**Background**

Pipe smokers need a flame that can be drawn sideways or down into the bowl. Many also want a lighter that they can refill and repair for years. We want a refillable petrol lighter with a lid, carried in a pocket and worked by one hand. We expect to sell 20,000 a year.

**Goals**

- One thumb stroke opens the lid and lights the wick, with no more than 15 N.
- Shutting the lid puts the flame out.
- The flame can be drawn into a bowl 18 mm wide inside, and stays lit in a 3 m/s breeze.
- One filling is at least 3.5 ml.
- The user refuels it and changes the flint without tools.
- It lasts 10,000 openings.

**Constraints**

- Shut, it is no more than 85 mm long and 23 mm thick. Empty, it weighs no more than 75 g.
- It takes standard flints of 2.4 x 5 mm, round wick of 2.5 mm and ordinary lighter petrol.
- The shut lid withstands a 50 N press of the thumb. It stays shut against a 3 N lift at its front edge, and stays open against 2 N there.
- It doesn't leak in a pocket, whichever way up it lies.
- The outside is bare metal that may darken with age, with no paint or plating to chip.
- Factory cost is no more than 15 euros.

**Design reasoning**

**What one thumb stroke has to do**

The thumb must open the lid, turn a spark wheel against the flint and leave the lid standing open. A separate thumb wheel would need a second movement, so the lid has to drive the wheel. The lid must also hold itself at both ends of its travel, which calls for a spring that passes dead centre.

A leaf spring beside the hinge is the obvious candidate. The throw from dead centre to open takes about 53 mJ: a mean force of 18.4 N over 2.88 mm. A plain leaf at 1,000 MPa stores σ²/18E, or 0.28 mJ/mm³, so it needs 190 mm³ of steel. The bay over the tank is 7.4 mm wide between the hinge posts and 12.5 mm high. A leaf filling it would be 2 mm thick and wouldn't bend. I therefore use a coil spring in a tube that reaches down into the tank. A plunger and a 6.6 mm link carry its force to a crank pin, 3.3 mm from the hinge.

The best-looking place for that tube is straight below the hinge, but the flint tube is already there. The two tubes are 3.8 and 4.8 mm thick and only 3.25 mm apart sideways, so they would collide. Moving the spring well 2.9 mm forward leaves 0.06 mm between them. It also puts dead centre at 25 degrees of lid travel.

The spring's rate is 4.45 N/mm. It gives 12 N with the lid open, 22.5 N shut and 25 N at dead centre. With the lid shut, the link pushes with 26 N on a lever of 2.06 mm, which makes 54 N mm. Open, it is 12 N on 3.3 mm, or 40 N mm. The thumb button's top is 7.35 mm above the hinge, so the thumb needs 54/7.35 = 7.3 N before friction. With friction I expect about 11 N, and 13 N when the grease has gone.

**Spark and flame**

The wheel is 8 mm across, of hardened O1 tool steel, with 60 sharp teeth. A springy pawl on the right ear of the lid's yoke drives nine ratchet teeth on the wheel's face. They stand 40 degrees apart, so the lid's 98 degrees hold two of them, 80 degrees of strike, and 18 degrees of lost motion. On closing, the flint's drag holds the wheel while the pawl clicks back.

A standard flint wears by about 4 mm, so its spring must be long and soft. At 0.32 N/mm it presses with 4.5 N on a new flint and 3.2 N on a worn one. That length sends the flint tube right through the tank, which also puts the flint screw at the base, next to the filling opening.

The body's upper end is the windscreen, 0.8 mm thick. It has slots for air at the sides and is cut away behind, where the lid swings. The window is 10.4 x 10.6 mm with rounded corners, 13 mm across the diagonal, so it lies inside an 18 mm bowl. The wick's tip stands within the window's height. A snuffer cup under the lid comes down on the wick holder. It is riveted loosely, so that it can rock and lie flat on its seat.

**Keeping the petrol in**

If the wadding takes up 40% of its volume, 3.5 ml of fuel needs 8.8 ml of it. An 18 mm bore less the two tubes has 225 mm² of section, so the wadding must be at least 39 mm deep. I give it 45.5 mm, which is about 10 ml after taking off the tubes and the wick. With the base cap on, the body comes out 20 mm thick and 73 mm high to the rim.

The material has to look right bare, take solder and machine quickly. Aluminium would be lighter but is hard to solder petrol-tight. Stainless steel is slower to mill and needs harsher flux. Brass fits within 75 g if the walls are thin, so I take it.

The tank's top, or head, sits on a step in the body's bore. Body, wick holder, flint tube and spring well are soldered to it in one heat. A pressed plug closes the well and a nylon washer seals the flint screw. The base cap has a fine M18.5 x 0.5 thread and a 17 x 1 mm O-ring, squeezed 20% in a plain bore below the thread.

The flame is at about 900 °C, so nothing on the lid is soldered. The thumb button's stud rivets lid and yoke together, and a small peg stops them turning.

**Making 20,000 a year for 15 euros**

The cost aim settles the body. Turned from solid 20 mm bar, it would start at about 190 g and lose nearly 160 g as chips. Drawn tube starts at about 36 g. It is turned, then milled lying down, so all openings have corners that a cutter can reach.

Head, wick holder, cup, cap and wheel are turned from bar, and the head's posts are milled. The flint tube and well are cut from drawn tube. Lid, yoke, link and pawl are stamped. The springs are coiled, and the wads and felt pad are cut on a steel-rule die. Axle, button, crank pin, plunger, plug, spring tip and flint screw are cold-headed, which at this volume is cheaper than turning them; it asks for plain steps without undercuts, and the screw's thread is rolled. Flint, wick, O-ring and washer are bought.

**Assembly**

The soldered tank comes first and is tested for leaks. The crank pin, with the link on it, and the lid are riveted to the yoke, and the cup to the lid. Pawl and wheel go in on a slave pin, the lid is lowered between the posts, and the axle pushes the pin out and is rolled over. Only then do plunger, spring and plug go in from below, so no spring fights the riveting. Wick, wads and felt pad follow, then flint, flint screw and cap.

**Check against the brief**

- *Size:* met. Shut, it is 74.6 mm long over the button and 20 mm thick, against 85 and 23 mm.
- *Mass:* met, at 63 g of the 75 g allowed.
- *Thumb stroke:* the force is expected at 11 to 13 N. Force and lighting are both to be tested.
- *Carrying in a pocket:* missed, as a push of 11 N there can light it. The catch that this needs is described below.
- *Lid holding:* met. The front edge is 13.9 mm from the hinge, so it takes 3.9 N to lift it shut (3 N asked) and 2.9 N to move it open (2 N asked), before friction helps.
- *50 N press:* met. The yoke's web sees about 180 MPa beside the rivet, against a yield of about 360 MPa for half-hard strip, and the axle about 50 MPa.
- *Filling:* about 4 ml at 40% uptake; to be tested.
- *Flint, wick and petrol:* met. The flint has a 2.6 mm bore, and the holder's 2.3 mm bore grips the wick. Brass, nitrile rubber and nylon stand lighter petrol.
- *No tools:* the knurled cap unscrews by hand. The flint screw's head stands only 1 mm out of the open body, so fingers may struggle with a tight one; to be tested, and if they do, the head must be longer and the cap deeper.
- *Bowl:* the window fits. Drawing the flame, the breeze and snuffing are to be tested.
- *Leaks:* to be tested.
- *Bare metal:* met, in tumbled brass, with the ends of the stainless axle showing. The spark wheel is blackened, without paint or plating.
- *Cost:* not costed, so the 15 euros aren't shown; parts and assembly must be priced before release. Drawn tube, cold heading, stamping and the single soldering heat serve it.
- *10,000 openings:* to be tested. The lid lands on the posts without a buffer. I estimate at least 15,000 free landings before a crack starts at the rivet's hole in the yoke, so the web must be inspected after the life test.

One more weakness is still open. Dead centre is early, but the flint's drag keeps the lid from running on by itself until about 40 degrees, so a timid stroke can stall. If users stall it in tests, a weaker flint spring must bring that angle down, as long as the wheel still sparks. What can't stay is the missing catch: 11 N is comfortable, but it is below the 15 N that I understand ISO 9994 to ask for lighting in one action, and a push like that in a pocket could set clothes alight. Before release, the lid must get a catch that the opening push can't free: the thumb first presses it in another direction, then runs on into the stroke, all within 15 N. Still to be worked out are where it sits under the thumb, what it hooks on, how strong its spring is and how it snaps in again as the lid shuts. This is to be tested and will add to the cost. The model doesn't have this catch yet.

design.py (build123d, millimetres) builds the pieces and their assembly, and ends with product, the parts list, where each made piece names the folder of its shop programs. Its other words: bodies: what moves as one, the first standing still; joins: how the copies of a body hold; joints: a tree, each at 0 in the pose drawn; after: joints that move first; holds_by: the pair that keeps a setting, or hand, or load; lifted: off the floor for this move; flexible: thin and springy; stops: copies that meet at the end of a range; loops: pins that close a linkage; followers: pushed along until they touch; springs: their two ends; order: each copy with the way it comes from, and how far; show: about six seconds of the product at work; comes_out: pulls right out; along: threaded on before the wire is fixed; in_place: wound, tied or threaded where it sits; limbs: a latch, tab or flap that bends as part of its piece; yearly: how many are made in a year; spec: the ratings, loads, sizes and flows of such a product.

FILE: design.py
"""Cylindrical brass petrol pipe lighter: the lid snaps open over a toggle and turns the spark wheel."""
from math import atan2, cos, degrees, pi, radians, sin, sqrt, tan

from build123d import *


# Body
BODY_D, RIM_Z, SCREEN_BORE, EDGE = 20, 73, 18.4, 0.15
WINDOW_W, WINDOW_H, WINDOW_R, WINDOW_Z = 10.4, 10.6, 2.2, 66.3
SLOT_W, SLOT_L, SLOT_Z, SLOT_ANGLES = 2, 10, 65.6, (-84, -60, 60, 84)
CUT_Y, CUT_Z, CUT_R, CUT_CORNER = 2.3, 61, 5, 0.8  # the windscreen is open at the back
TANK_BORE, SEAL_BORE, SEAL_TOP, THREAD_TOP = 18, 18.6, 6.1, 10
SEAL_MOUTH, SEAL_LEAD = 19.3, 1.1  # an 18 degree lead-in, wider than the fitted O-ring
THREAD_D, PITCH = 18.5, 0.5  # M18.5 x 0.5
SOLDER_GAP, PLAY, SNUG = 0.1, 0.1, 0.05  # on the diameter

# Base cap
BAND_H, BAND_EDGE, KNURLS, KNURL_DEPTH, FLUTE_D = 2.6, 0.3, 60, 0.2, 1.2
CAP_H, CAP_BORE, CAP_FLOOR, CAP_LEAD = 9, 15.5, 1.2, 0.35
RING_BORE, RING_CORD, GROOVE_D, GROOVE_Z, GROOVE_W = 17, 1, 17, 3.7, 1.5  # O-ring 17 x 1, squeezed 20%

# Head and wick
DECK_Z, DECK_T, SHANK_D, WICK_BORE = 60.5, 3, 4.4, 2.3  # the bore grips the wick
AXLE_Y, AXLE_Z, AXLE_L = 4.9, 67.2, 12
AXLE_D, AXLE_SEAT, AXLE_EYE = 1.94, 2, 2.1  # posts and ears are reamed; wheel and pawl run looser
SHOULDER_D, SHOULDER_SEAT = 2.44, 2.5  # the axle's shoulder keeps the toggle off the left post
RIVET_D, RIVET_H, TAIL_D, TAIL_H, TAIL_BORE, TAIL_DEPTH = 3.4, 0.6, 2.8, 0.3, 1.3, 0.4  # its head and its hollow end
POST_X, POST_FRONT = 3.7, 1.4
HOLDER_D, SEAT_Z, HOLDER_EDGE, DOME_D, DOME_TOP_D, DOME_H, DOME_R = 8.5, 62.1, 0.15, 6.9, 5.2, 0.6, 1
WICK_Y, WICK_D, WICK_TOP, STRANDS, STRAND_D, BRAID_PITCH = -4.2, 2.5, 69.2, 3, 1.2, 6
TANK_TOP = DECK_Z - DECK_T

# Tank filling
PAD_T, PAD_D = 3, 19.6  # squeezed into the tank's bore
WADS, TOP_WADS, WAD_D, WAD_T, WAD_SLIT = 6, 3, 18.6, 8, 0.3  # cotton wads, squeezed so that they fill the tank from pad to head
FOLD_X, FOLD_TOP, FOLD_R = 5, 55, 2  # the wick runs to and fro between the wads, and down through their slits
WAD_STEP = (TANK_TOP - CAP_H - PAD_T) / WADS
WAD_Z = [TANK_TOP - (k + 1) * WAD_STEP for k in range(WADS)]

# Lid: its sizes stand from the axle, with the lid shut
OPEN = 98
LID_W, LID_R, LID_CORNER, LID_T, LID_BEND, LID_UNDER, SKIRT_Z = 15.4, 9, 3, 0.6, 1.2, 5.55, 3
CUP_D, CUP_BORE, CUP_LIP = 8.1, 7.2, 0.15
CUP_FLOOR, CUP_BEVEL, STUD_D, STUD_HEAD_D, STUD_HEAD_H = 1.6, 0.9, 2, 3.2, 0.4
CUP_BOSS, CUP_FLOAT = 0.25, 0.06  # the cup is riveted loosely, so that it rocks and lies flat on its seat
BUTTON_Y, BUTTON_D, BUTTON_H, RIDGE_H, RIDGES = -0.5, 6.4, 1.2, 0.3, 3
BUTTON_STUD, BUTTON_TAIL_D, BUTTON_TAIL_H = 2.4, 3.4, 0.55  # the wide tail hands the lid's landing to the web close by the ears
YOKE_T, EAR_LEFT, EAR_RIGHT, EAR_FRONT, EAR_REAR = 0.76, -2.6, 3.6, -4.2, 4.4
YOKE_BEND, WEB_REAR, EAR_STEP, EAR_LOW, EAR_R = 0.61, 2.1, 2.6, -5, 3
PEG_D, PEG_H, PAWL_PEG, LID_PEG = 1.2, 0.4, 2.7, -3  # half-sheared pegs key the pawl and the lid to the yoke
LID_TOP, WEB_X = LID_UNDER + LID_T, (EAR_LEFT + EAR_RIGHT) / 2
CUP_Y, CUP_L = WICK_Y - AXLE_Y, AXLE_Z + LID_UNDER - SEAT_Z
CUP_ROCK = degrees(CUP_FLOAT / STUD_HEAD_D)
LID_HOLES = [(0, CUP_Y, STUD_D + PLAY), (0, BUTTON_Y, BUTTON_STUD + PLAY), (WEB_X, LID_PEG, PEG_D + SNUG)]
POST_TOP, POST_R, TRIM = AXLE_Z + SKIRT_Z, SKIRT_Z, 0.06  # the posts allow for the trim of the skirt

# Spark wheel and pawl
WHEEL_D, WHEEL_W, WHEEL_X, CROSS_CUTS, CROSS_LEAD, CROSS_DEPTH = 8, 3.3, -1.5, 10, 5, 0.12
TEETH, TOOTH_H, FLANK, TOOTH_LEAD = 60, 0.2, 25, 100
RATCHET_D, RATCHET_H = 7.5, 0.5
RATCHET, RATCHET_BORE, RATCHET_FACE, RATCHET_LAND, RATCHET_RAMP = 9, 6, -1.8, 1.2, 1.2  # the faces stand square to the pawl's arm
HUB_D, HUB_LEFT, HUB_RIGHT = 3.6, 0.3, 0.82
PAWL_T, PAWL_BEND, ARM_IN, ARM_OUT, ARM_ROOT = 0.13, 0.6, 2.2, 3.3, 2.6
PAWL_HUB, PAWL_SLIT, ARM_LIFT = 1.7, 2.8, 0.08
PAWL_X = EAR_RIGHT - YOKE_T
ARM_ANGLE = degrees(atan2(PAWL_X - PAWL_T - WHEEL_X - WHEEL_W - ARM_LIFT, ARM_ROOT - RATCHET_FACE))
STRIKE = 2 * 360 / RATCHET  # each opening turns the wheel by two ratchet teeth; the lid's other 18 degrees are lost motion

# Flint feed
FLINT_X, FLINT_D, FLINT_L, BORE = 0.3, 2.4, 5, 2.6  # lighter flint 2.4 x 5 and its bore
TUBE_D, NECK_D, TUBE_GAP, TAP_L = 3.8, 3.3, 0.4, 7
SCREW_D, SCREW_L, SCREW_NECK_L, SCREW_SLOT_W, SCREW_SLOT_H = 3, 6, 1, 1, 0.9  # M3
SCREW_HEAD_D, SCREW_HEAD_H, SCREW_GAP, GRIPS, GRIP_DEPTH = 5, 4.5, 0.4, 24, 0.1  # the knurled head stands out of the open body
SEAL_D, SEAL_T = 2.7, 0.5  # nylon washer DIN 433 M2.5, captive behind the thread
PILOT_D, PILOT_L = 1.4, 5  # guides the spring into the tube
TIP_D, TIP_H, STEM_D, STEM_L, SPRING_BORE = 2.4, 1.2, 1.55, 1.8, 1.5  # the spring's end coils grip tip and screw
FLINT_WIRE, FLINT_COILS, FLINT_FREE, FLINT_WEAR = 0.35, 75, 59, 4  # 4.5 N on a new flint, 3.2 N on a worn one
SCREW_NECK_D = SCREW_D - 0.65 * PITCH
SCREW_Z = CAP_FLOOR + SCREW_GAP + SCREW_HEAD_H
TUBE_Z, TUBE_TOP = SCREW_Z + SEAL_T, AXLE_Z - WHEEL_D / 2 - TUBE_GAP
FLINT_Z, FLINT_SEAT = AXLE_Z - WHEEL_D / 2 - FLINT_L, SCREW_Z + SCREW_L
FLINT_FITTED = FLINT_Z - TIP_H - FLINT_SEAT

# Lid toggle: the link pushes the crank pin past dead centre at 25 degrees, and so throws the lid open and holds it both ways
LINK_T, LINK_L, LINK_W, EYE_D = 0.6, 6.6, 1, 3
CRANK_R, CRANK_ANGLE, PIN_D, PIN_SINK, ACCESS_D = 3.3, 8, 1.2, 0.35, 2  # the riveting punch passes through the right ear
JOURNAL_D, JOURNAL_L, PIN_HEAD_D, PIN_HEAD_H = 1.6, 0.7, 2.3, 0.25  # the pin's head keeps the link on
WELL_Y, WELL_D, WELL_BORE, WELL_NECK_D, WELL_SEAT, WELL_ROOF = 2, 4.8, 3.3, 4.2, 2.2, 3.7
PLUNGER_L, SOCKET_D, SOCKET_H, SPIGOT_D = 5, 0.7, 0.8, 1.8  # the link's foot rocks in the plunger's greased socket
PLUG_SEAT, PLUG_D, PLUG_L, PLUG_LEAD, PLUG_HEAD_D, PLUG_HEAD_H = 3.5, 3.58, 3, 0.5, 4.2, 0.6  # pressed petrol-tight into a reamed seat
LID_WIRE, LID_BORE, LID_COILS, LID_FREE, LID_FITTED = 0.6, 1.9, 19, 20, 17.3  # 12 N with the lid open, 25 N at dead centre
WELL_X, WELL_REAM = EAR_LEFT - JOURNAL_L / 2, PLUG_L + 1
CRANK = (CRANK_R * sin(radians(CRANK_ANGLE)), -CRANK_R * cos(radians(CRANK_ANGLE)))
PIN_Y = AXLE_Y + CRANK_R * sin(radians(CRANK_ANGLE - OPEN))
PIN_Z = AXLE_Z - CRANK_R * cos(radians(CRANK_ANGLE - OPEN))
FOOT_Z = PIN_Z - sqrt(LINK_L**2 - (WELL_Y - PIN_Y) ** 2)
PLUNGER_STROKE = FOOT_Z - AXLE_Z + sqrt((CRANK_R + LINK_L) ** 2 - (AXLE_Y - WELL_Y) ** 2)
PLUNGER_Z = FOOT_Z - LINK_W / 2 + SOCKET_H - PLUNGER_L
LID_SEAT = PLUNGER_Z - LID_FITTED
WELL_Z = LID_SEAT - PLUG_L
WELL_L = TANK_TOP + WELL_SEAT - WELL_Z

# Outlines and half sections: corners as (u, v) or (u, v, radius)
EAR = [(EAR_FRONT, LID_UNDER), (EAR_FRONT, EAR_LOW, EAR_R), (EAR_REAR, EAR_LOW, EAR_R), (EAR_REAR, EAR_STEP, 1.8),
       (WEB_REAR, EAR_STEP, 0.4), (WEB_REAR, LID_UNDER)]
PAWL = [(-PAWL_HUB, PAWL_HUB, 1.5), (-PAWL_HUB, -PAWL_HUB, 1.5), (PAWL_SLIT, -PAWL_HUB, 0.24), (PAWL_SLIT, -ARM_IN, 0.24),
        (RATCHET_FACE, -ARM_IN), (RATCHET_FACE, -ARM_OUT), (EAR_REAR, -ARM_OUT, 1.5), (EAR_REAR, PAWL_HUB, 1.5)]
CUP = [(0, -CUP_FLOOR), (CUP_BORE / 2, -CUP_FLOOR), (CUP_BORE / 2, CUP_LIP - CUP_L), (CUP_BORE / 2 + CUP_LIP, -CUP_L), (CUP_D / 2, -CUP_L),
       (CUP_D / 2, -CUP_BOSS - CUP_BEVEL), (CUP_D / 2 - CUP_BEVEL, -CUP_BOSS), (STUD_HEAD_D / 2, -CUP_BOSS), (STUD_HEAD_D / 2, 0), (STUD_D / 2, 0)]
BUTTON = [(BUTTON_STUD / 2, 0), (BUTTON_D / 2, 0),
          *[(BUTTON_D / 2 * (1 - k / (2 * RIDGES)), BUTTON_H - RIDGE_H * (1 - k % 2)) for k in range(2 * RIDGES + 1)]]
CRANK_PIN = [(0, -JOURNAL_L - PIN_HEAD_H), (PIN_HEAD_D / 2, -JOURNAL_L - PIN_HEAD_H, 0.15), (PIN_HEAD_D / 2, -JOURNAL_L),
             (JOURNAL_D / 2, -JOURNAL_L), (JOURNAL_D / 2, 0), (PIN_D / 2, 0)]
AXLE_HEAD = [(0, -RIVET_H), (RIVET_D / 2, -RIVET_H, 0.3), (RIVET_D / 2, 0), (SHOULDER_D / 2, 0),
             (SHOULDER_D / 2, AXLE_L / 2 + EAR_LEFT - PLAY), (AXLE_D / 2, AXLE_L / 2 + EAR_LEFT - PLAY)]
AXLE_HOLLOW = [(TAIL_BORE / 2, AXLE_L - TAIL_DEPTH), (0, AXLE_L - TAIL_DEPTH)]
TIP = [(0, -STEM_L), (STEM_D / 2, -STEM_L, 0.2), (STEM_D / 2, 0), (TIP_D / 2, 0), (TIP_D / 2, TIP_H, 0.2), (0, TIP_H)]
PLUNGER = [(0, -STEM_L), (SPIGOT_D / 2, -STEM_L, 0.2), (SPIGOT_D / 2, 0), ((WELL_BORE - PLAY) / 2, 0, 0.2), ((WELL_BORE - PLAY) / 2, PLUNGER_L, 0.2),
           (SOCKET_D / 2 + SOCKET_H, PLUNGER_L), (SOCKET_D / 2, PLUNGER_L - SOCKET_H), (0, PLUNGER_L - SOCKET_H)]
PLUG = [(0, -PLUG_HEAD_H), (PLUG_HEAD_D / 2, -PLUG_HEAD_H, 0.2), (PLUG_HEAD_D / 2, 0), (PLUG_D / 2, 0), (PLUG_D / 2, PLUG_L - PLUG_LEAD),
        (WELL_BORE / 2, PLUG_L), (0, PLUG_L)]
SCREW_POINT = [(0, -SCREW_L - PILOT_L), (PILOT_D / 2, -SCREW_L - PILOT_L, 0.3), (PILOT_D / 2, -SCREW_L - STEM_L - EDGE),
               (STEM_D / 2, -SCREW_L - STEM_L), (STEM_D / 2, -SCREW_L)]
SCREW_HEAD = [(SCREW_NECK_D / 2, 0), (SCREW_HEAD_D / 2, 0), (SCREW_HEAD_D / 2, SCREW_HEAD_H, 0.3), (0, SCREW_HEAD_H)]

UP = (Align.CENTER, Align.CENTER, Align.MIN)
DOWN = (Align.CENTER, Align.CENTER, Align.MAX)


def outline(corners):
    """A face from corners, rounded where they carry a radius."""
    with BuildSketch() as sketch:
        Polygon(*[c[:2] for c in corners], align=None)
        for u, v, radius in (c for c in corners if len(c) == 3):
            fillet(sketch.vertices().sort_by_distance((u, v, 0))[0], radius)
    face = sketch.face()
    return face if face.normal_at().Z > 0 else -face


def turned(corners):
    """A half section (r, z) revolved about z."""
    section = outline(corners)
    with BuildPart() as piece:
        with BuildSketch(Plane.XZ):
            add(section)
        revolve(axis=Axis.Z)
    return piece.part


def sleeve(bore, wall, length):
    r = bore / 2
    return turned([(r, 0), (r + wall, 0), (r + wall, length), (r, length)])


def make_body():
    r = BODY_D / 2
    with BuildPart() as body:
        add(turned([(SEAL_MOUTH / 2, BAND_H), (r - EDGE, BAND_H), (r, BAND_H + EDGE), (r, RIM_Z - EDGE),
                    (r - EDGE, RIM_Z), (SCREEN_BORE / 2, RIM_Z), (SCREEN_BORE / 2, TANK_TOP), (TANK_BORE / 2, TANK_TOP),
                    (TANK_BORE / 2, THREAD_TOP), (THREAD_D / 2, THREAD_TOP), (THREAD_D / 2, SEAL_TOP + (SEAL_BORE - THREAD_D) / 2),
                    (SEAL_BORE / 2, SEAL_TOP), (SEAL_BORE / 2, BAND_H + SEAL_LEAD)]))
        with BuildSketch(Plane.XZ), Locations((0, WINDOW_Z)):
            RectangleRounded(WINDOW_W, WINDOW_H, WINDOW_R)
        extrude(amount=BODY_D, mode=Mode.SUBTRACT)
        for angle in SLOT_ANGLES:
            with BuildSketch(Plane.XZ.rotated((0, 0, angle))), Locations((0, SLOT_Z)):
                SlotOverall(SLOT_L, SLOT_W, rotation=90)
            extrude(amount=BODY_D, mode=Mode.SUBTRACT)
        with BuildSketch(Plane.YZ):
            add(outline([(0, RIM_Z + 1), (0, RIM_Z), (CUT_Y, RIM_Z, CUT_CORNER), (CUT_Y, CUT_Z, CUT_R),
                         (BODY_D, CUT_Z), (BODY_D, RIM_Z + 1)]))
        extrude(amount=BODY_D, both=True, mode=Mode.SUBTRACT)
    return body.part


def make_base_cap():
    r, spigot = BODY_D / 2, THREAD_D / 2
    with BuildPart() as cap:
        add(turned([(0, 0), (r - BAND_EDGE, 0), (r, BAND_EDGE), (r, BAND_H - EDGE), (r - EDGE, BAND_H), (spigot, BAND_H),
                    (spigot, GROOVE_Z), (GROOVE_D / 2, GROOVE_Z), (GROOVE_D / 2, GROOVE_Z + GROOVE_W),
                    (spigot, GROOVE_Z + GROOVE_W), (spigot, CAP_H - CAP_LEAD), (spigot - CAP_LEAD, CAP_H),
                    (CAP_BORE / 2, CAP_H), (CAP_BORE / 2, CAP_FLOOR), (0, CAP_FLOOR)]))
        with PolarLocations(r - KNURL_DEPTH + FLUTE_D / 2, KNURLS):
            Cylinder(FLUTE_D / 2, BAND_H, align=UP, mode=Mode.SUBTRACT)
    return cap.part


def post_rear(z):
    """The posts' backs are undercut, so that the open lid's heel lies flat on them."""
    return AXLE_Y + (SKIRT_Z - TRIM) / sin(radians(OPEN)) + (AXLE_Z - z) / tan(radians(OPEN))


def make_head():
    """The tank's top with both posts; its underside is z = 0."""
    r, top = (SCREEN_BORE - SOLDER_GAP) / 2, POST_TOP - TANK_TOP
    with BuildPart() as head:
        with BuildSketch(Plane.YZ):
            add(outline([(POST_FRONT, 0), (post_rear(TANK_TOP), 0), (post_rear(POST_TOP), top, POST_R), (POST_FRONT, top)]))
        extrude(amount=AXLE_L / 2, both=True)
        Box(2 * POST_X, BODY_D, top, align=UP, mode=Mode.SUBTRACT)
        Cylinder(r, top, align=UP, mode=Mode.INTERSECT)
        Cylinder(r, DECK_T, align=UP)
        for x, y, d, depth in ((0, WICK_Y, SHANK_D, DECK_T), (FLINT_X, AXLE_Y, NECK_D, DECK_T), (WELL_X, WELL_Y, WELL_NECK_D, WELL_ROOF)):
            with Locations((x, y)):
                Cylinder((d + SOLDER_GAP) / 2, depth, align=UP, mode=Mode.SUBTRACT)
        with Locations(Plane.YZ), Locations((AXLE_Y, AXLE_Z - TANK_TOP)):
            Cylinder(AXLE_SEAT / 2, AXLE_L, align=UP, mode=Mode.SUBTRACT)
            Cylinder(SHOULDER_SEAT / 2, AXLE_L, align=DOWN, mode=Mode.SUBTRACT)
    return head.part


def make_wick_holder():
    seat = SEAT_Z - DECK_Z
    return turned([(WICK_BORE / 2, -DECK_T), (SHANK_D / 2, -DECK_T), (SHANK_D / 2, 0), (HOLDER_D / 2, 0),
                   (HOLDER_D / 2, seat, HOLDER_EDGE), (DOME_D / 2, seat), (DOME_TOP_D / 2, seat + DOME_H, DOME_R),
                   (WICK_BORE / 2, seat + DOME_H)])


def necked_tube(d, bore, length, neck_d, neck_l, foot_bore, foot_l):
    """A tube whose neck is soldered in the head; its foot is tapped or reamed."""
    return turned([(foot_bore / 2, 0), (d / 2, 0), (d / 2, length - neck_l), (neck_d / 2, length - neck_l), (neck_d / 2, length),
                   (bore / 2, length), (bore / 2, foot_l), (foot_bore / 2, foot_l)])


def make_flint_tube():
    return necked_tube(TUBE_D, BORE, TUBE_TOP - TUBE_Z, NECK_D, TUBE_TOP - TANK_TOP, SCREW_D, TAP_L)


def make_spring_well():
    return necked_tube(WELL_D, WELL_BORE, WELL_L, WELL_NECK_D, WELL_SEAT, PLUG_SEAT, WELL_REAM)


def lid_form(inset, bottom):
    """The lid's outside, or with inset = LID_T its inside, as a solid."""
    with BuildPart() as form:
        with BuildSketch(Plane.XY.offset(bottom)) as plan, Locations((0, -AXLE_Y)):
            Circle(LID_R - inset)
            Rectangle(LID_W - 2 * inset, BODY_D, mode=Mode.INTERSECT)
            fillet([v for v in plan.vertices() if abs(v.X) > LID_W / 4], LID_CORNER - inset)
        extrude(amount=LID_TOP - inset - bottom)
        fillet(form.edges().group_by(Axis.Z)[-1], LID_BEND + LID_T - inset)
    return form.part


def make_lid():
    with BuildPart() as lid:
        add(lid_form(0, SKIRT_Z))
        add(lid_form(LID_T, SKIRT_Z), mode=Mode.SUBTRACT)
        for x, y, d in LID_HOLES:
            with Locations((x, y, LID_TOP)):
                Hole(d / 2)
    return lid.part


def make_yoke():
    with BuildPart() as yoke:
        with BuildSketch(Plane.XZ):
            for inset, mode in ((0, Mode.ADD), (YOKE_T, Mode.SUBTRACT)):
                left, right, top, bend = EAR_LEFT + inset, EAR_RIGHT - inset, LID_UNDER - inset, YOKE_BEND + YOKE_T - inset
                add(outline([(left, EAR_LOW), (right, EAR_LOW), (right, top, bend), (left, top, bend)]), mode=mode)
        extrude(amount=EAR_REAR, both=True)
        with BuildSketch(Plane.YZ):
            add(outline(EAR))
            Circle(AXLE_SEAT / 2, mode=Mode.SUBTRACT)
        extrude(amount=POST_X, both=True, mode=Mode.INTERSECT)
        with Locations((0, BUTTON_Y, LID_UNDER)):
            Hole((BUTTON_STUD + PLAY) / 2)
        with Locations(Plane.YZ.offset(EAR_LEFT + YOKE_T)), Locations(CRANK):
            CounterSinkHole((PIN_D + SNUG) / 2, (PIN_D + SNUG) / 2 + PIN_SINK, YOKE_T, 90)
        with Locations(Plane.YZ.offset(EAR_RIGHT)), Locations(CRANK):
            Hole(ACCESS_D / 2, YOKE_T)
        for pit, mode in ((0, Mode.ADD), (YOKE_T, Mode.SUBTRACT)):
            with Locations(Plane.YZ.offset(PAWL_X + pit)), Locations((PAWL_PEG, 0)):
                Cylinder(PEG_D / 2, PEG_H, align=DOWN, mode=mode)
            with Locations((WEB_X, LID_PEG, LID_UNDER - pit)):
                Cylinder(PEG_D / 2, PEG_H, align=UP, mode=mode)
    return yoke.part


def make_snuffer_cup():
    """The face that lies under the lid is z = 0; the stud is drawn as riveted."""
    neck = LID_T + CUP_FLOAT
    head = neck + STUD_HEAD_H
    return turned([*CUP, (STUD_D / 2, neck), (STUD_HEAD_D / 2, neck), (STUD_HEAD_D / 2, head, 0.3), (0, head)])


def make_thumb_button():
    """The stud is drawn as riveted under the yoke's web, where its tail takes the form of the left bend."""
    under = -LID_T - YOKE_T
    with BuildPart() as button:
        add(turned([(0, under - BUTTON_TAIL_H), (BUTTON_TAIL_D / 2, under - BUTTON_TAIL_H, 0.3), (BUTTON_TAIL_D / 2, under),
                    (BUTTON_STUD / 2, under), *BUTTON]))
        add(Pos(0, -BUTTON_Y, -LID_TOP) * make_yoke(), mode=Mode.SUBTRACT)
    return button.part

def make_spark_wheel():
    """The ratchet is on the +z face; slanted cross cuts nick every tooth."""
    r, ramp, pitch = WHEEL_D / 2, RATCHET_FACE + RATCHET_LAND, CROSS_LEAD / CROSS_CUTS
    foot, half = TOOTH_H * tan(radians(FLANK)), TOOTH_H * tan(radians(30))
    with BuildSketch() as rim:
        Circle(r - TOOTH_H)
        with PolarLocations(r - TOOTH_H, TEETH):
            Polygon((-TOOTH_H, -2 * foot), (TOOTH_H, 0), (-TOOTH_H, 2 * foot), align=None)
    with BuildPart() as nick:
        with BuildSketch(Plane.XZ):
            Polygon((0, 0), (TOOTH_H, -half), (TOOTH_H, half), align=None)
        extrude(amount=2 * foot, both=True)
    with BuildPart() as gash:
        with BuildSketch(Plane.XZ.offset(HUB_D / 2)):
            Polygon((RATCHET_FACE, 0), (ramp, 0), (ramp + RATCHET_RAMP, RATCHET_H), (RATCHET_FACE, RATCHET_H), align=None)
        extrude(amount=r)
    crossings = [(k, (k * CROSS_LEAD / TEETH % pitch + n * pitch) / (1 - CROSS_LEAD / TOOTH_LEAD))
                 for k in range(TEETH) for n in range(int(WHEEL_W / pitch))]
    slant = degrees(atan2(CROSS_LEAD, pi * WHEEL_D))
    with BuildPart() as wheel:
        add(Solid.extrude_linear_with_rotation(rim.face(), (0, 0, 0), (0, 0, WHEEL_W), 360 * WHEEL_W / TOOTH_LEAD))
        with Locations((0, 0, WHEEL_W)):
            add(sleeve(RATCHET_BORE, (RATCHET_D - RATCHET_BORE) / 2, RATCHET_H))
            with PolarLocations(0, RATCHET):
                add(gash.part, mode=Mode.SUBTRACT)
        with Locations((0, 0, -HUB_LEFT)):
            Cylinder(HUB_D / 2, HUB_LEFT + WHEEL_W + HUB_RIGHT, align=UP)
        Hole(AXLE_EYE / 2)
        with Locations([Rot(0, 0, 360 * (k / TEETH + z / TOOTH_LEAD)) * Pos(r - CROSS_DEPTH, 0, z) * Rot(slant, 0, 0) for k, z in crossings]):
            add(nick.part, mode=Mode.SUBTRACT)
    return wheel.part


def make_pawl():
    """The face against the ear is z = 0; the arm leans toward -z."""
    middle, drop = -PAWL_T / 2, (ARM_ROOT + EAR_REAR) * tan(radians(ARM_ANGLE))
    with BuildPart() as pawl:
        with BuildSketch(Plane.XZ.offset(ARM_IN)):
            with BuildLine():
                FilletPolyline((EAR_REAR, middle), (ARM_ROOT, middle), (-EAR_REAR, middle - drop), radius=PAWL_BEND + PAWL_T / 2)
            trace(line_width=PAWL_T)
        extrude(amount=ARM_OUT - ARM_IN)
        Box(2 * EAR_REAR, 2 * ARM_IN, PAWL_T, align=DOWN)
        with BuildSketch():
            add(outline(PAWL))
            Circle(AXLE_EYE / 2, mode=Mode.SUBTRACT)
            with Locations((PAWL_PEG, 0)):
                Circle((PEG_D + PLAY) / 2, mode=Mode.SUBTRACT)
        extrude(amount=-drop, mode=Mode.INTERSECT)
    return pawl.part


def make_toggle_link():
    with BuildPart() as link:
        with BuildSketch() as plan:
            Circle(EYE_D / 2)
            with Locations((0, -LINK_L / 2)):
                SlotCenterToCenter(LINK_L, LINK_W, rotation=90)
            fillet(plan.vertices().filter_by_position(Axis.Y, -EYE_D / 2, -EYE_D / 4), LINK_W)
            Circle((JOURNAL_D + PLAY) / 2, mode=Mode.SUBTRACT)
        extrude(amount=LINK_T / 2, both=True)
    return link.part


def make_crank_pin():
    """A shouldered rivet, drawn as set flush in the ear."""
    flare = PIN_SINK + SNUG / 2
    return turned([*CRANK_PIN, (PIN_D / 2, YOKE_T - flare), (PIN_D / 2 + flare, YOKE_T), (0, YOKE_T)])


def make_plunger():
    return turned(PLUNGER)


def make_spring_plug():
    return turned(PLUG)


def make_spring_tip():
    return turned(TIP)


def make_flint_screw():
    with BuildPart() as screw:
        add(turned([*SCREW_POINT, (SCREW_D / 2, -SCREW_L), (SCREW_D / 2, -SCREW_NECK_L), (SCREW_NECK_D / 2, -SCREW_NECK_L), *SCREW_HEAD]))
        with Locations((0, 0, SCREW_HEAD_H)):
            Box(SCREW_HEAD_D, SCREW_SLOT_W, SCREW_SLOT_H, align=DOWN, mode=Mode.SUBTRACT)
        with BuildSketch(), PolarLocations(SCREW_HEAD_D / 2 - GRIP_DEPTH, GRIPS):
            Polygon((0, 0), (2 * GRIP_DEPTH, -2 * GRIP_DEPTH), (2 * GRIP_DEPTH, 2 * GRIP_DEPTH), align=None)
        extrude(amount=SCREW_HEAD_H, mode=Mode.SUBTRACT)
    return screw.part


def make_flint_spring():
    return sleeve(SPRING_BORE, FLINT_WIRE, FLINT_FITTED)


def make_lid_spring():
    return sleeve(LID_BORE, LID_WIRE, LID_FITTED)


def make_screw_seal():
    return sleeve(SEAL_D, (SCREW_HEAD_D - SEAL_D) / 2, SEAL_T)


def make_flint():
    with BuildPart() as flint:
        Cylinder(FLINT_D / 2, FLINT_L, align=UP)
        chamfer(flint.edges().filter_by(GeomType.CIRCLE), 0.1)
    return flint.part


def make_axle():
    """A semi-tubular rivet, drawn with its end rolled over."""
    end = AXLE_L + TAIL_H
    return turned([*AXLE_HEAD, (AXLE_D / 2, AXLE_L), (TAIL_D / 2, AXLE_L), (TAIL_D / 2, end, 0.2), (TAIL_BORE / 2, end, 0.2), *AXLE_HOLLOW])


def make_o_ring():
    with BuildPart() as ring:
        Torus((RING_BORE + RING_CORD) / 2, RING_CORD / 2)
    return ring.part


def make_wick():
    """A braided end above the holder, then folds between the wads."""
    base, levels = SEAT_Z + DOME_H, [FOLD_TOP, *WAD_Z]
    folds = [(FOLD_X * (-1) ** k, z) for k in range(WADS) for z in levels[k:k + 2]]
    with BuildPart() as wick:
        with BuildLine(Plane.XZ):
            FilletPolyline((0, base), (0, FOLD_TOP), *folds[:-1], (folds[-1][0], WAD_Z[-1] + FOLD_R), radius=FOLD_R)
        with BuildSketch(Plane.XY.offset(base)):
            Circle(WICK_D / 2)
        sweep()
        for hand, sunk in ((1, 0.02), (-1, 0.04)):  # the left-hand strands lie under the right-hand ones
            with BuildSketch(mode=Mode.PRIVATE) as strands:
                Circle(STRAND_D / 2)
                with PolarLocations((WICK_D - STRAND_D) / 2 - sunk, STRANDS, start_angle=15 * hand):
                    Circle(STRAND_D / 2)
            length = WICK_TOP - base + 0.1 * hand
            twist = hand * 360 * length / BRAID_PITCH
            add(Pos(0, 0, base) * Solid.extrude_linear_with_rotation(strands.face(), (0, 0, 0), (0, 0, length), twist))
    return wick.part


def make_wadding():
    """One wad, slit so that it closes round the flint tube and the wick."""
    with BuildPart() as wad:
        with BuildSketch():
            Circle(WAD_D / 2)
            with Locations((FLINT_X, AXLE_Y)):
                Circle((TUBE_D - PLAY) / 2, mode=Mode.SUBTRACT)
                Rectangle(WAD_SLIT, WAD_D, align=(Align.CENTER, Align.MIN), mode=Mode.SUBTRACT)
            with Locations((-FOLD_X - WICK_D / 2, WICK_Y)):
                Rectangle(WAD_D, WAD_SLIT, align=(Align.MIN, Align.CENTER), mode=Mode.SUBTRACT)
        extrude(amount=WAD_T)
    return wad.part


def make_top_wadding():
    """A wad that also closes round the spring well."""
    between = Line((FLINT_X, AXLE_Y), (WELL_X, WELL_Y))
    with BuildPart() as wad:
        add(make_wadding())
        with BuildSketch():
            SlotArc(between, WAD_SLIT)
            with Locations((WELL_X, WELL_Y)):
                Circle((WELL_D - PLAY) / 2)
        extrude(amount=WAD_T, mode=Mode.SUBTRACT)
    return wad.part


def make_felt_pad():
    with BuildPart() as pad:
        Cylinder(PAD_D / 2, PAD_T, align=UP)
        with Locations((FLINT_X, AXLE_Y, PAD_T)):
            Hole((TUBE_D - PLAY) / 2)
    return pad.part


LID_PLACE = Pos(0, AXLE_Y, AXLE_Z) * Rot(-OPEN, 0, 0)

if __name__ == "__main__":
    axle, lid, flint, well = Pos(0, AXLE_Y, AXLE_Z), LID_PLACE, Pos(FLINT_X, AXLE_Y), Pos(WELL_X, WELL_Y)
    across, wads = Plane.YZ.location, [Pos(0, 0, z - (WAD_T - WAD_STEP) / 2) for z in WAD_Z]
    lean = degrees(atan2(WELL_Y - PIN_Y, PIN_Z - FOOT_Z))
    assembly = Compound(children=[
        Location() * make_body(),  # Body-1
        Pos(0, 0, TANK_TOP) * make_head(),  # Head-1
        Pos(0, WICK_Y, DECK_Z) * make_wick_holder(),  # Wick holder-1
        flint * Pos(0, 0, TUBE_Z) * make_flint_tube(),  # Flint tube-1
        well * Pos(0, 0, WELL_Z) * make_spring_well(),  # Spring well-1
        axle * Pos(-AXLE_L / 2, 0, 0) * across * make_axle(),  # Axle-1
        lid * make_lid(),  # Lid-1
        lid * make_yoke(),  # Yoke-1
        lid * Pos(0, CUP_Y, LID_UNDER) * make_snuffer_cup(),  # Snuffer cup-1
        lid * Pos(0, BUTTON_Y, LID_TOP) * make_thumb_button(),  # Thumb button-1
        lid * Pos(EAR_LEFT, *CRANK) * across * make_crank_pin(),  # Crank pin-1
        lid * Pos(PAWL_X, 0, 0) * across * make_pawl(),  # Pawl-1
        lid * Pos(WHEEL_X, 0, 0) * across * make_spark_wheel(),  # Spark wheel-1
        Pos(WELL_X, PIN_Y, PIN_Z) * across * Rot(0, 0, lean) * make_toggle_link(),  # Toggle link-1
        well * Pos(0, 0, PLUNGER_Z) * make_plunger(),  # Plunger-1
        well * Pos(0, 0, LID_SEAT) * make_lid_spring(),  # Lid spring-1
        well * Pos(0, 0, WELL_Z) * make_spring_plug(),  # Spring plug-1
        flint * Pos(0, 0, FLINT_Z) * make_flint(),  # Flint-1
        flint * Pos(0, 0, FLINT_Z - TIP_H) * make_spring_tip(),  # Spring tip-1
        flint * Pos(0, 0, FLINT_SEAT) * make_flint_spring(),  # Flint spring-1
        flint * Pos(0, 0, SCREW_Z) * Rot(180, 0, 0) * make_flint_screw(),  # Flint screw-1
        flint * Pos(0, 0, SCREW_Z) * make_screw_seal(),  # Screw seal-1
        Pos(0, WICK_Y) * make_wick(),  # Wick-1
        *[place * make_top_wadding() for place in wads[:TOP_WADS]],  # Top wadding
        *[place * make_wadding() for place in wads[TOP_WADS:]],  # Wadding
        Pos(0, 0, CAP_H) * make_felt_pad(),  # Felt pad-1
        Location() * make_base_cap(),  # Base cap-1
        Pos(0, 0, GROOVE_Z + GROOVE_W / 2) * make_o_ring(),  # O-ring-1
    ])


def made(name, material, finish="brass", **more):
    return {name: {"folder": name.lower().replace(" ", "_"), "material": material, "finish": finish, **more}}


def thread(male, d, start, end):
    return [{"male": male, "d": d, "pitch": PITCH, "from": [0, 0, start], "to": [0, 0, end]}]


AXLE, X, ABOVE, BELOW = [0, AXLE_Y, AXLE_Z], [1, 0, 0], [0, 0, 1], [0, 0, -1]
LID_IN = [0, -sin(radians(OPEN)), -cos(radians(OPEN))]  # the way the cup's mouth faces
LID_OUT = [-v for v in LID_IN]
CAP_OFF = 360 * (CAP_H - BAND_H) / PITCH
product = {
    "name": "Cylindrical brass petrol pipe lighter",
    "yearly": 20000,
    "pieces": {
        **made("Body", "brass C360", threads=thread(False, THREAD_D, SEAL_TOP, THREAD_TOP)),
        **made("Head", "brass C360"),
        **made("Wick holder", "brass C360"),
        **made("Flint tube", "brass C360", threads=thread(False, SCREW_D, 0, TAP_L)),
        **made("Spring well", "brass C360"),
        **made("Spring plug", "brass C260"),
        **made("Axle", "stainless steel 304", "stainless steel", set=True),
        **made("Lid", "brass C260"),
        **made("Yoke", "brass C260"),
        **made("Snuffer cup", "brass C260", set=True),
        **made("Thumb button", "brass C260", set=True),
        **made("Crank pin", "stainless steel 304", "stainless steel", set=True),
        **made("Pawl", "stainless spring steel 301", "stainless steel", flexible=True),
        **made("Spark wheel", "tool steel O1", "blackened steel"),
        **made("Toggle link", "brass C260"),
        **made("Plunger", "stainless steel 304", "stainless steel"),
        **made("Lid spring", "spring steel", "steel"),
        **made("Flint spring", "spring steel", "steel"),
        **made("Spring tip", "brass C260"),
        **made("Flint screw", "brass C260", threads=thread(True, SCREW_D, -SCREW_L, -SCREW_NECK_L)),
        **made("Top wadding", "felt", "white felt"),
        **made("Wadding", "felt", "white felt"),
        **made("Felt pad", "felt", "white felt"),
        **made("Base cap", "brass C360", threads=thread(True, THREAD_D, GROOVE_Z + GROOVE_W + PITCH, CAP_H)),
        "O-ring": {"bought": "ORING 17x1", "material": "rubber NBR"},
        "Screw seal": {"bought": "nylon sealing washer 2.7 x 5 x 0.5", "material": "PA6", "finish": "white plastic", "grams": 0.01,
                       "flexible": True},
        "Flint": {"bought": "lighter flint 2.4 x 5", "material": "ferrocerium", "finish": "dark grey", "grams": 0.152},
        "Wick": {"bought": "lighter wick 2.5 x 100, braided cotton with copper wire", "material": "braided cotton cord",
                 "finish": "#e6dac8 fabric", "grams": 0.4},
    },
    "bodies": {
        "frame": ["Body-1"],
        "lid": ["Lid-1", "Yoke-1", "Thumb button-1", "Crank pin-1", "Pawl-1"],
        "cup": ["Snuffer cup-1"],
        "wheel": ["Spark wheel-1"],
        "link": ["Toggle link-1"],
        "plunger": ["Plunger-1"],
        "flint": ["Flint-1", "Spring tip-1"],
        "screw": ["Flint screw-1", "Screw seal-1"],
        "cap": ["Base cap-1", "O-ring-1"],
    },
    "joins": [
        # Soft solder, all four seams in one heat, in a jig that squares the posts to the window and holds the tubes
        *[[copy, "Head-1", "solder"] for copy in ("Body-1", "Wick holder-1", "Flint tube-1", "Spring well-1")],
        ["Thumb button-1", "Yoke-1", "stake"],  # its stud rivets the lid to the yoke, whose peg keeps it square
        ["Spring plug-1", "Spring well-1", "press"],
        ["Crank pin-1", "Yoke-1", "stake"],
        ["Axle-1", "Head-1", "stake"],
        ["Wick-1", "Wick holder-1", "press"],  # the narrower bore grips the braid, which can still be drawn up as it burns
        ["Felt pad-1", "Body-1", "press"],  # squeezed into the bore, it keeps the wadding in while the cap is off
    ],
    "joints": [
        {"name": "lid", "type": "hinge", "on": "frame", "moves": "lid", "at": AXLE, "axis": X, "range": [0, OPEN]},
        {"name": "cup", "type": "ball", "on": "lid", "moves": "cup", "at": list((LID_PLACE * Pos(0, CUP_Y, LID_UNDER)).position),
         "axis": LID_OUT, "range": [-CUP_ROCK, CUP_ROCK], "holds_by": "load"},  # loose on its rivet until the seat lays it flat
        # The wheel runs on the fixed axle; the pawl takes it along with the lid on opening only
        {"name": "wheel", "type": "hinge", "on": "lid", "moves": "wheel", "at": AXLE, "axis": X},
        {"name": "link", "type": "hinge", "on": "lid", "moves": "link", "at": [WELL_X, PIN_Y, PIN_Z], "axis": X},
        {"name": "plunger", "type": "slide", "on": "frame", "moves": "plunger", "at": [WELL_X, WELL_Y, PLUNGER_Z], "axis": ABOVE,
         "range": [-PLUNGER_STROKE, PLAY]},
        {"name": "flint", "type": "slide", "on": "frame", "moves": "flint", "at": [FLINT_X, AXLE_Y, FLINT_Z], "axis": ABOVE,
         "range": [-TOOTH_H, FLINT_WEAR]},  # the flint is drawn new, and rises only as it wears
        {"name": "cap", "type": "screw", "on": "frame", "moves": "cap", "at": [0, 0, 0], "axis": BELOW, "pitch": PITCH,
         "range": [0, CAP_OFF], "comes_out": True, "lifted": True},
        {"name": "screw", "type": "screw", "on": "frame", "moves": "screw", "at": [FLINT_X, AXLE_Y, TUBE_Z], "axis": BELOW, "pitch": PITCH,
         "range": [0, 360 * (SCREW_L - SEAL_T) / PITCH], "after": {"cap": CAP_OFF}, "comes_out": True, "lifted": True},
    ],
    "stops": [{"joint": "lid", "at": 0, "between": ["Lid-1", "Head-1"]},
              {"joint": "lid", "at": OPEN, "between": ["Snuffer cup-1", "Wick holder-1"]},
              {"joint": "cap", "at": 0, "between": ["Base cap-1", "Body-1"]},
              {"joint": "screw", "at": 0, "between": ["Screw seal-1", "Flint tube-1"]}],
    "loops": [{"between": ["plunger", "link"], "type": "slot", "at": [WELL_X, WELL_Y, FOOT_Z], "axis": X, "along": ABOVE}],
    "followers": [{"joint": "plunger", "between": ["Plunger-1", "Toggle link-1"], "toward": 1},
                  {"joint": "flint", "between": ["Flint-1", "Spark wheel-1"], "toward": 1},
                  {"joint": "pawl", "between": ["pawl", "Spark wheel-1"], "toward": -1}],
    "limbs": [{"name": "pawl", "of": "Pawl-1", "box": [[-EAR_REAR, -EAR_REAR, -2], [ARM_ROOT, -ARM_IN + 0.1, 0.1]], "range": [-1, 7],
               "at": list((LID_PLACE * Pos(PAWL_X - PAWL_T / 2, ARM_ROOT, -(ARM_IN + ARM_OUT) / 2)).position), "axis": LID_OUT}],
    "springs": [{"copy": "Lid spring-1", "from": ["frame", [WELL_X, WELL_Y, LID_SEAT]], "to": ["plunger", [WELL_X, WELL_Y, PLUNGER_Z]]},
                {"copy": "Flint spring-1", "from": ["screw", [FLINT_X, AXLE_Y, FLINT_SEAT]], "to": ["flint", [FLINT_X, AXLE_Y, FLINT_Z - TIP_H]]}],

    "order": [
        {"put": ["Body-1"]},
        {"group": "deck", "steps": [
            {"put": ["Head-1"]},
            {"put": ["Wick holder-1"], "from": ABOVE, "travel": 15},
            {"put": ["Spring well-1"], "from": BELOW, "travel": 15},
            {"put": ["Flint tube-1"], "from": BELOW, "travel": 40}]},
        {"put": ["@deck"], "from": ABOVE, "travel": 70},
        {"group": "lid", "steps": [
            {"put": ["Yoke-1"]},
            {"put": ["Toggle link-1"], "from": [-1, 0, 0], "travel": 10},
            {"put": ["Crank pin-1"], "from": [-1, 0, 0], "travel": 10},
            {"put": ["Lid-1"], "from": LID_OUT, "travel": 10},
            {"put": ["Thumb button-1"], "from": LID_OUT, "travel": 10},
            {"put": ["Snuffer cup-1"], "from": LID_IN, "travel": 15},
            {"put": ["Pawl-1"], "path": [[-1, 0, 0], [10 * v for v in LID_IN]]},
            {"put": ["Spark wheel-1"], "from": LID_IN, "travel": 15}]},  # a slave pin holds wheel and pawl until the axle's point pushes it out
        {"put": ["@lid"], "path": [[0, 0.7, 0], [0, 0, 20]]},
        {"put": ["Axle-1"], "from": [-1, 0, 0], "travel": 20},
        {"put": ["Plunger-1"], "from": BELOW, "travel": 65},  # the toggle is loaded only after the hinge is riveted
        {"put": ["Lid spring-1"], "from": BELOW, "travel": 60},
        {"put": ["Spring plug-1"], "from": BELOW, "travel": 45},
        {"put": ["Wick-1"], "in_place": "threaded"},
        *[{"put": [f"Top wadding-{k + 1}"], "from": BELOW, "travel": 60} for k in range(TOP_WADS)],
        *[{"put": [f"Wadding-{k + 1}"], "from": BELOW, "travel": 35} for k in range(WADS - TOP_WADS)],
        {"put": ["Felt pad-1"], "from": BELOW, "travel": 15},
        {"put": ["Flint-1"], "from": BELOW, "travel": 65},
        {"group": "screw", "steps": [
            {"put": ["Flint screw-1"]},
            {"put": ["Screw seal-1"], "from": ABOVE, "travel": 15},
            {"put": ["Flint spring-1"], "from": ABOVE, "travel": 10},
            {"put": ["Spring tip-1"], "from": ABOVE, "travel": 5}]},
        {"put": ["@screw"], "from": BELOW, "travel": 60},
        {"group": "cap", "steps": [{"put": ["Base cap-1"]}, {"put": ["O-ring-1"], "from": ABOVE, "travel": 10}]},
        {"put": ["@cap"], "from": BELOW, "travel": 10},
    ],
    # The wet wick stays at its fuel's boiling point; the flame above it is at about 900 C, so the lid has no solder
    "spec": {"size": [BODY_D, None, 81], "grams": 63, "hot": {"Wick-1": 100}, "loads": [  # a thumb's full force, and knocks on the open lid and the windscreen
        {"on": "Thumb button-1", "newtons": 50, "way": BELOW},
        {"on": "Lid-1", "newtons": 20, "way": LID_OUT, "at": list((LID_PLACE * Pos(0, -AXLE_Y - LID_R, SKIRT_Z)).position)},
        {"on": "Body-1", "newtons": 30, "way": [-1, 0, 0], "at": [BODY_D / 2, 1, RIM_Z - 1]}]},
    "show": [step for turn in (0, STRIKE) for step in (
        {"move": {"lid": OPEN, "wheel": -turn - OPEN}, "seconds": 1.6},
        {"move": {"lid": STRIKE, "wheel": -turn - STRIKE}, "seconds": 0.6},
        {"move": {"lid": 0}, "seconds": 0.8})],
}
